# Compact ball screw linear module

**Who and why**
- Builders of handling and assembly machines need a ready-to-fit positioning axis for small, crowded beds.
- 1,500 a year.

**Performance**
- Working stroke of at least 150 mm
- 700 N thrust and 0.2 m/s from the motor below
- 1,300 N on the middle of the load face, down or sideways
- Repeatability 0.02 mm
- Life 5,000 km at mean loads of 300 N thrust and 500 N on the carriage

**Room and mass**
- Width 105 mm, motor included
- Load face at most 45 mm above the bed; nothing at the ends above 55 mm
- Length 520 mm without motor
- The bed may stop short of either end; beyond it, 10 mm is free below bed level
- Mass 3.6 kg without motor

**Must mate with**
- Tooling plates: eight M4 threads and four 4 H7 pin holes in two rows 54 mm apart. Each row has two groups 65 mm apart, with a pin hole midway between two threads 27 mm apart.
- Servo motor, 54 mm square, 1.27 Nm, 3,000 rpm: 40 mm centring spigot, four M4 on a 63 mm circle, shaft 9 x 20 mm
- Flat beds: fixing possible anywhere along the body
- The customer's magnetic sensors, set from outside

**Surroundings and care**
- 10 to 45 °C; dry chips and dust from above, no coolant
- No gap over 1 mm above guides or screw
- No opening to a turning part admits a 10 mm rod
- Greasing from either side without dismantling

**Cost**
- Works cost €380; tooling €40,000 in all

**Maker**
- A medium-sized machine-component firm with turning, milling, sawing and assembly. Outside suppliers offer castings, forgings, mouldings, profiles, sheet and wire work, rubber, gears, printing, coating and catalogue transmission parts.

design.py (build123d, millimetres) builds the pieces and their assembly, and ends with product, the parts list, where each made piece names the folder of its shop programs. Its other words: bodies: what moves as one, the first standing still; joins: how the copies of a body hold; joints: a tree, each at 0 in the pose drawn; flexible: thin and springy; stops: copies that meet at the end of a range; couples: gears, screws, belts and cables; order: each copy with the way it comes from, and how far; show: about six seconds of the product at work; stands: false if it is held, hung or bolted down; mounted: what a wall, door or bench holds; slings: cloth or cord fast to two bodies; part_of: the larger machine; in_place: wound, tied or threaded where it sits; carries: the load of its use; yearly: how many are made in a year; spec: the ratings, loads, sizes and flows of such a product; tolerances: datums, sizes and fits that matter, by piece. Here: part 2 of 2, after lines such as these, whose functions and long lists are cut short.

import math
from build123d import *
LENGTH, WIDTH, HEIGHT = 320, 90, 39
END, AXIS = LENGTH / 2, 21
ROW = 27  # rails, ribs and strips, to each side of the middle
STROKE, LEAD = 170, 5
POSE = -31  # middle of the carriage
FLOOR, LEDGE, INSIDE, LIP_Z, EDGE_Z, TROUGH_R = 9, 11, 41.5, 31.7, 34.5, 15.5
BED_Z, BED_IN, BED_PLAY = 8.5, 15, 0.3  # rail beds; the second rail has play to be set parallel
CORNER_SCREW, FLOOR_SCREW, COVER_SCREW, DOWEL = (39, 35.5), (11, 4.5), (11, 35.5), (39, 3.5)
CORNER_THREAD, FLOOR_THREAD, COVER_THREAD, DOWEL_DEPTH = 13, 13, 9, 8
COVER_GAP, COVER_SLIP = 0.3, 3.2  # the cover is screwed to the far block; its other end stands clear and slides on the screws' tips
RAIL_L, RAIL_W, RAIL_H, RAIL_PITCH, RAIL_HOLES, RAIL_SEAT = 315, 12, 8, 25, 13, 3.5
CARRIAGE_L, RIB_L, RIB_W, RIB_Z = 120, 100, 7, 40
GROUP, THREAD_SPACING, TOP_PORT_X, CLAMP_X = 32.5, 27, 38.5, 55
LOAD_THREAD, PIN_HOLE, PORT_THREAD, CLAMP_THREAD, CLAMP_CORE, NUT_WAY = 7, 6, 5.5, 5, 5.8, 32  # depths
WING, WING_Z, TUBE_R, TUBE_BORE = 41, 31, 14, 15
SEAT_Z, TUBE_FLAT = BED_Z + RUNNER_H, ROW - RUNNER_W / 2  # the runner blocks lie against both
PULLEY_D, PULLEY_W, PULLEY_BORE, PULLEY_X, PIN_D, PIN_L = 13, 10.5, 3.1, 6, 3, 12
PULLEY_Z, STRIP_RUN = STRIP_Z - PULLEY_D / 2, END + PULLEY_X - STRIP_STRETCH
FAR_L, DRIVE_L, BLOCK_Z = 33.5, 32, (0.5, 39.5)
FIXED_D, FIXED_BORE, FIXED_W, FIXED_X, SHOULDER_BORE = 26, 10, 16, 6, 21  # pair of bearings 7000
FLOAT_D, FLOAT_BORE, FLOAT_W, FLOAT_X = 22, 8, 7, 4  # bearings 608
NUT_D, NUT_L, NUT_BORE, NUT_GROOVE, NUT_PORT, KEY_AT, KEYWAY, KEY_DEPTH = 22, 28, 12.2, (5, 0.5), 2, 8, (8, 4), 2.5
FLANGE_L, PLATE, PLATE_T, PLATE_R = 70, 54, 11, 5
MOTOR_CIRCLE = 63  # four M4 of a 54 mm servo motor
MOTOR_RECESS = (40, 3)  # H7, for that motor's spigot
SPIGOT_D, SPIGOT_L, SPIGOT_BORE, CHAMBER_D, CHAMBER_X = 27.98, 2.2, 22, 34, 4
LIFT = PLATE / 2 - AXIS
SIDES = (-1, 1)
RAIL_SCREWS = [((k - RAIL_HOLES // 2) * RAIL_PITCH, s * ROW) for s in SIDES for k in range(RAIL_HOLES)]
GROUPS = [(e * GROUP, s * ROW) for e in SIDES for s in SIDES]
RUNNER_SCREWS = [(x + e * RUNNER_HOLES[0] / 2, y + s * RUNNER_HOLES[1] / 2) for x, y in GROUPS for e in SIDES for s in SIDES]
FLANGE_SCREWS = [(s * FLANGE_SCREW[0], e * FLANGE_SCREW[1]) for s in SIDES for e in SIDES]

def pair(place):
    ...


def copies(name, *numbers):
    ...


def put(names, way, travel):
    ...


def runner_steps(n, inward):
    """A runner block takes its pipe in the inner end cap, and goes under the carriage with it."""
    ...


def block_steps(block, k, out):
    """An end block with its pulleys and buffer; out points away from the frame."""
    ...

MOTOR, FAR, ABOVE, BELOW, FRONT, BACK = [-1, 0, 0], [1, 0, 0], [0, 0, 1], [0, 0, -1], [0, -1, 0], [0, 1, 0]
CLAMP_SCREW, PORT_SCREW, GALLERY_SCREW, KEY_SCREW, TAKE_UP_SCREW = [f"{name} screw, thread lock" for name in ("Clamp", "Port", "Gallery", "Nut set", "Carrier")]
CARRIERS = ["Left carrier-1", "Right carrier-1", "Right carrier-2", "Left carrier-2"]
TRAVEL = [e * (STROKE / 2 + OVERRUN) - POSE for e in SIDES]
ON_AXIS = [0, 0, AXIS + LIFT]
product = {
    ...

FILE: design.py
    "bodies": {
        "frame": ["Frame-1"],
        "screw": ["Ball screw-1", "Fixed bearing inner-1", "Locknut-1", *copies("Floating bearing inner", 2), "Circlip-1", "Screw hub-1", "Motor hub-1",
                  "Spider-1", *copies("Hub screw", 2)],
        "carriage": ["Carriage-1", "Ball nut-1", "Nut ring-1", f"{KEY_SCREW}-1", "Magnet-1", *copies("Runner screw", len(RUNNER_SCREWS)),
                     *[c for name in ("Runner block", "Grease pipe", "Strip clamp", CLAMP_SCREW, PORT_SCREW, GALLERY_SCREW, "Grease nipple") for c in copies(name, 4)]],
        **{f"pulley {n}": [f"Pulley-{n}"] for n in range(1, 5)},
    },
    "joins": [
        ["Rail backing-1", "Frame-1", "glue"], ["Rail backing-1", "Rail-2", "glue"],
        *[[c, "Carriage-1", "glue"] for c in copies("Grease pipe", 4)],  # anaerobic sealant
        *[[c, "Carriage-1", "press"] for c in copies("Grease nipple", 4)],
        *[[f"Pulley pin-{n}", c, "press"] for n, c in enumerate(CARRIERS, 1)],
        *[[c, "Frame-1", "press"] for c in copies("Dowel", 2) + copies("Diamond pin", 2)],
        *[[f"Plug-{n + 1}", host, "press"] for n, host in enumerate(2 * ["Drive block-1"] + 2 * ["Far block-1"] + 4 * ["Frame-1"])],
        ["Buffer-1", "Drive block-1", "press"], ["Buffer-2", "Far block-1", "press"],
        ["Magnet-1", "Carriage-1", "glue"], ["Circlip-1", "Ball screw-1", "snap"],
        # The motor's hub only plugs into the spider; in use it is clamped to the user's motor
        ["Screw hub-1", "Ball screw-1", "clamp"], ["Spider-1", "Screw hub-1", "press"], ["Spider-1", "Motor hub-1", "press"],
    ],
    "joints": [
        {"name": "screw", "type": "hinge", "on": "frame", "moves": "screw", "at": ON_AXIS, "axis": MOTOR, "range": [t * 360 / LEAD for t in TRAVEL]},
        {"name": "travel", "type": "slide", "on": "frame", "moves": "carriage", "at": [POSE, 0, AXIS + LIFT], "axis": FAR, "range": TRAVEL},
        *[{"name": f"pulley {n + 1}", "type": "hinge", "on": "frame", "moves": f"pulley {n + 1}", "at": [e * (END + PULLEY_X), s * ROW, PULLEY_Z + LIFT], "axis": BACK}
          for n, (e, s) in enumerate((e, s) for e in SIDES for s in SIDES)],
    ],
    "couples": [{"follows": "travel", "drive": "screw", "ratio": LEAD / 360, "between": ["Ball nut-1", "Ball screw-1"]}],
    "stops": [{"joint": "travel", "at": TRAVEL[0], "between": ["Carriage-1", "Buffer-1"]}, {"joint": "travel", "at": TRAVEL[1], "between": ["Carriage-1", "Buffer-2"]}],
    # Both ends of a strip are fast to the carriage; it runs round two pulleys on the frame and turns them
    "slings": [[c, "frame", "carriage"] for c in copies("Sealing strip", 2)],
    "order": [
        {"put": ["Frame-1"]},
        # The second rail's screws are tightened later, once the carriage has set it parallel
        put(copies("Rail", 2), FAR, LENGTH + 5), put(copies("Rail screw", len(RAIL_SCREWS)), ABOVE, 45),
        put(["Dowel-1", "Diamond pin-1"], MOTOR, 12), put(["Dowel-2", "Diamond pin-2"], FAR, 12),
        {"group": "carriage", "steps": [
            {"put": ["Carriage-1"]},
            *[step for n, way in enumerate((FAR, FAR, MOTOR, MOTOR), 1) for step in runner_steps(n, way)],
            put(copies("Runner screw", len(RUNNER_SCREWS)), ABOVE, 25), put(copies(PORT_SCREW, 4), ABOVE, 6), put(copies(GALLERY_SCREW, 1, 3), FAR, 6),
            put([*copies("Grease nipple", 1, 2), f"{GALLERY_SCREW}-2"], FRONT, 8), put([*copies("Grease nipple", 3, 4), f"{GALLERY_SCREW}-4", "Magnet-1"], BACK, 8),
            # The set screw ends flush, with its tip free in the nut's keyway
            put(["Ball screw-1", "Ball nut-1"], MOTOR, 280), put(f"{KEY_SCREW}-1", BELOW, 8), put("Nut ring-1", MOTOR, 145)]},
        put("@carriage", MOTOR, 350),
        block_steps("Drive block", 0, -1), put("@drive block", MOTOR, 75),
        put(copies("Corner screw", 1, 2) + copies("Floor screw", 1, 2), MOTOR, 45),
        # The bearing ring is tightened over the locknut by a pronged socket, to 35 Nm, so that it still clamps when the block is warm
        put(["Fixed bearing inner-1", "Fixed bearing outer-1"], MOTOR, 50), put("Locknut-1", MOTOR, 35), put("Bearing ring-1", MOTOR, 35),
        block_steps("Far block", 1, 1), put("@far block", FAR, 45),
        put(copies("Corner screw", 3, 4) + copies("Floor screw", 3, 4), FAR, 45),
        *[put([f"Floating bearing inner-{n}", f"Floating bearing outer-{n}"], FAR, 35) for n in (1, 2)], put("Circlip-1", FAR, 20), put("Bearing cap-1", FAR, 12),
        # With the carriage at the motor end of its stroke, the nut ring is only now tightened, from above by an open pronged key, to 35 Nm, its nose oiled
        {"put": ["Rail backing-1"], "in_place": "poured"},
        # The strips go through the carriage and up round the slackened pulleys while the top is open; a new one is drawn in on the end of the old
        {"put": copies("Sealing strip", 2), "in_place": "threaded"},
        put("Cover-1", ABOVE, 15), put(copies("Cover screw", 1, 2), MOTOR, 45), put(copies("Cover screw", 3, 4), FAR, 45),
        # They are tucked into their grooves, clamped, and tensioned by the carriers' screws, whose locking patch keeps the setting
        put(copies("Strip clamp", 4), ABOVE, 8), put(copies(CLAMP_SCREW, 4), ABOVE, 12),
        put(copies("Plug", 1, 2), MOTOR, 8), put(copies("Plug", 3, 4), FAR, 8), put(copies("Plug", 5, 6), FRONT, 6), put(copies("Plug", 7, 8), BACK, 6),
        put("Motor flange-1", MOTOR, 25),
        *[{"put": [f"Flange screw-{n + 1}"], "path": [[-18, 0, 0], [0, y, z]]} for n, (y, z) in enumerate(FLANGE_SCREWS)],
        {"group": "coupling", "steps": [{"put": ["Screw hub-1"]}, put("Spider-1", MOTOR, 15), put("Motor hub-1", MOTOR, 15)]},
        put("@coupling", MOTOR, FLANGE_L), put(copies("Hub screw", 2), BACK, 35),
    ],
    "show": [{"move": {"screw": TRAVEL[1] * 360 / LEAD}, "seconds": 2}, {"move": {"screw": TRAVEL[0] * 360 / LEAD}, "seconds": 3}, {"move": {"screw": 0}, "seconds": 1}],
    "tolerances": {
        # The pins that place the bearings count from the front rail's bed and shoulder, as the nut does
        "Frame": {"general": "ISO 2768-mK", "datums": [[RAIL_PITCH / 2, -ROW, BED_Z], [0, -ROW - RAIL_W / 2, LEDGE - 1], [-END, 0, 2]],
                  "features": [*[{"at": [e * (END - DOWEL_DEPTH / 2), y, z], "size": "H7", "position": 0.04} for e in SIDES for y, z in pair(DOWEL)],
                               {"at": [RAIL_PITCH / 2, ROW, BED_Z], "place": 0.02}, {"at": [0, 0, 0], "place": 0.03}, {"at": [END, 0, 2], "place": 0.1}]},
        "Cover": {"general": "ISO 2768-mK", "datums": [[END, 0, HEIGHT - 1], [0, 0, HEIGHT]], "features": [{"at": [COVER_GAP - END, 0, HEIGHT - 1], "place": 0.1}]},
        "Carriage": {"general": "ISO 2768-mK", "datums": [[GROUP, -WING + 2, SEAT_Z], [0, -TUBE_FLAT, SEAT_Z - 2], [-CARRIAGE_L / 2, 0, AXIS - TUBE_R + 1]],
                     "features": [{"at": [-GROUP + KEY_AT, 0, AXIS], "size": "H9", "position": 0.06}, {"at": [NUT_L / 2 - GROUP, 0, AXIS + NUT_D / 2 - 1], "place": 0.015},
                                  *[{"at": [x, y, RIB_Z - PIN_HOLE / 2], "size": "H7"} for x, y in GROUPS]]},
        "Motor flange": {"general": "ISO 2768-mK", "datums": [[0, 0, SPIGOT_D / 2 + 3], [-1, 0, SPIGOT_D / 2]],
                         "features": [{"at": [-1, 0, SPIGOT_D / 2], "size": "h7"}, {"at": [FLANGE_L - 2, 0, MOTOR_RECESS[0] / 2], "size": "H7", "position": 0.05}]},
        **{block: {"general": "ISO 2768-mK", "datums": [[0, 0, BLOCK_Z[0] + 1], [FIXED_X + 5, d / 2, AXIS]],
                   "features": [{"at": [FIXED_X + 5, 0, AXIS], "size": "H7", "ra": 0.8}, *[{"at": [DOWEL_DEPTH / 2, y, z], "size": "H7", "position": 0.02} for y, z in pair(DOWEL)]]}
           for block, d in (("Drive block", FIXED_D), ("Far block", FLOAT_D))},
    },
    "stands": False, "mounted": ["Frame-1"], "part_of": "handling machine",
    "carries": [{"on": ["Carriage-1"], "newtons": 1500}],
    "spec": {
        "size": [LENGTH + FAR_L + DRIVE_L + FLANGE_L, WIDTH, PLATE], "grams": 2940, "rpm": 3000,
        "work": [{"drive": "screw", "by": "motor", "out": "travel", "travel": STROKE, "newtons": 800, "rated": 1270}],
        "loads": [{"on": "Carriage-1", "newtons": n, "way": way} for n, way in ((800, FAR), (7500, BELOW), (4050, BACK))],  # thrust; the guides' greatest forces
        "mates": [["Carriage-1", "M4"], ["Motor flange-1", f"PCD {MOTOR_CIRCLE}"]],
    },
}
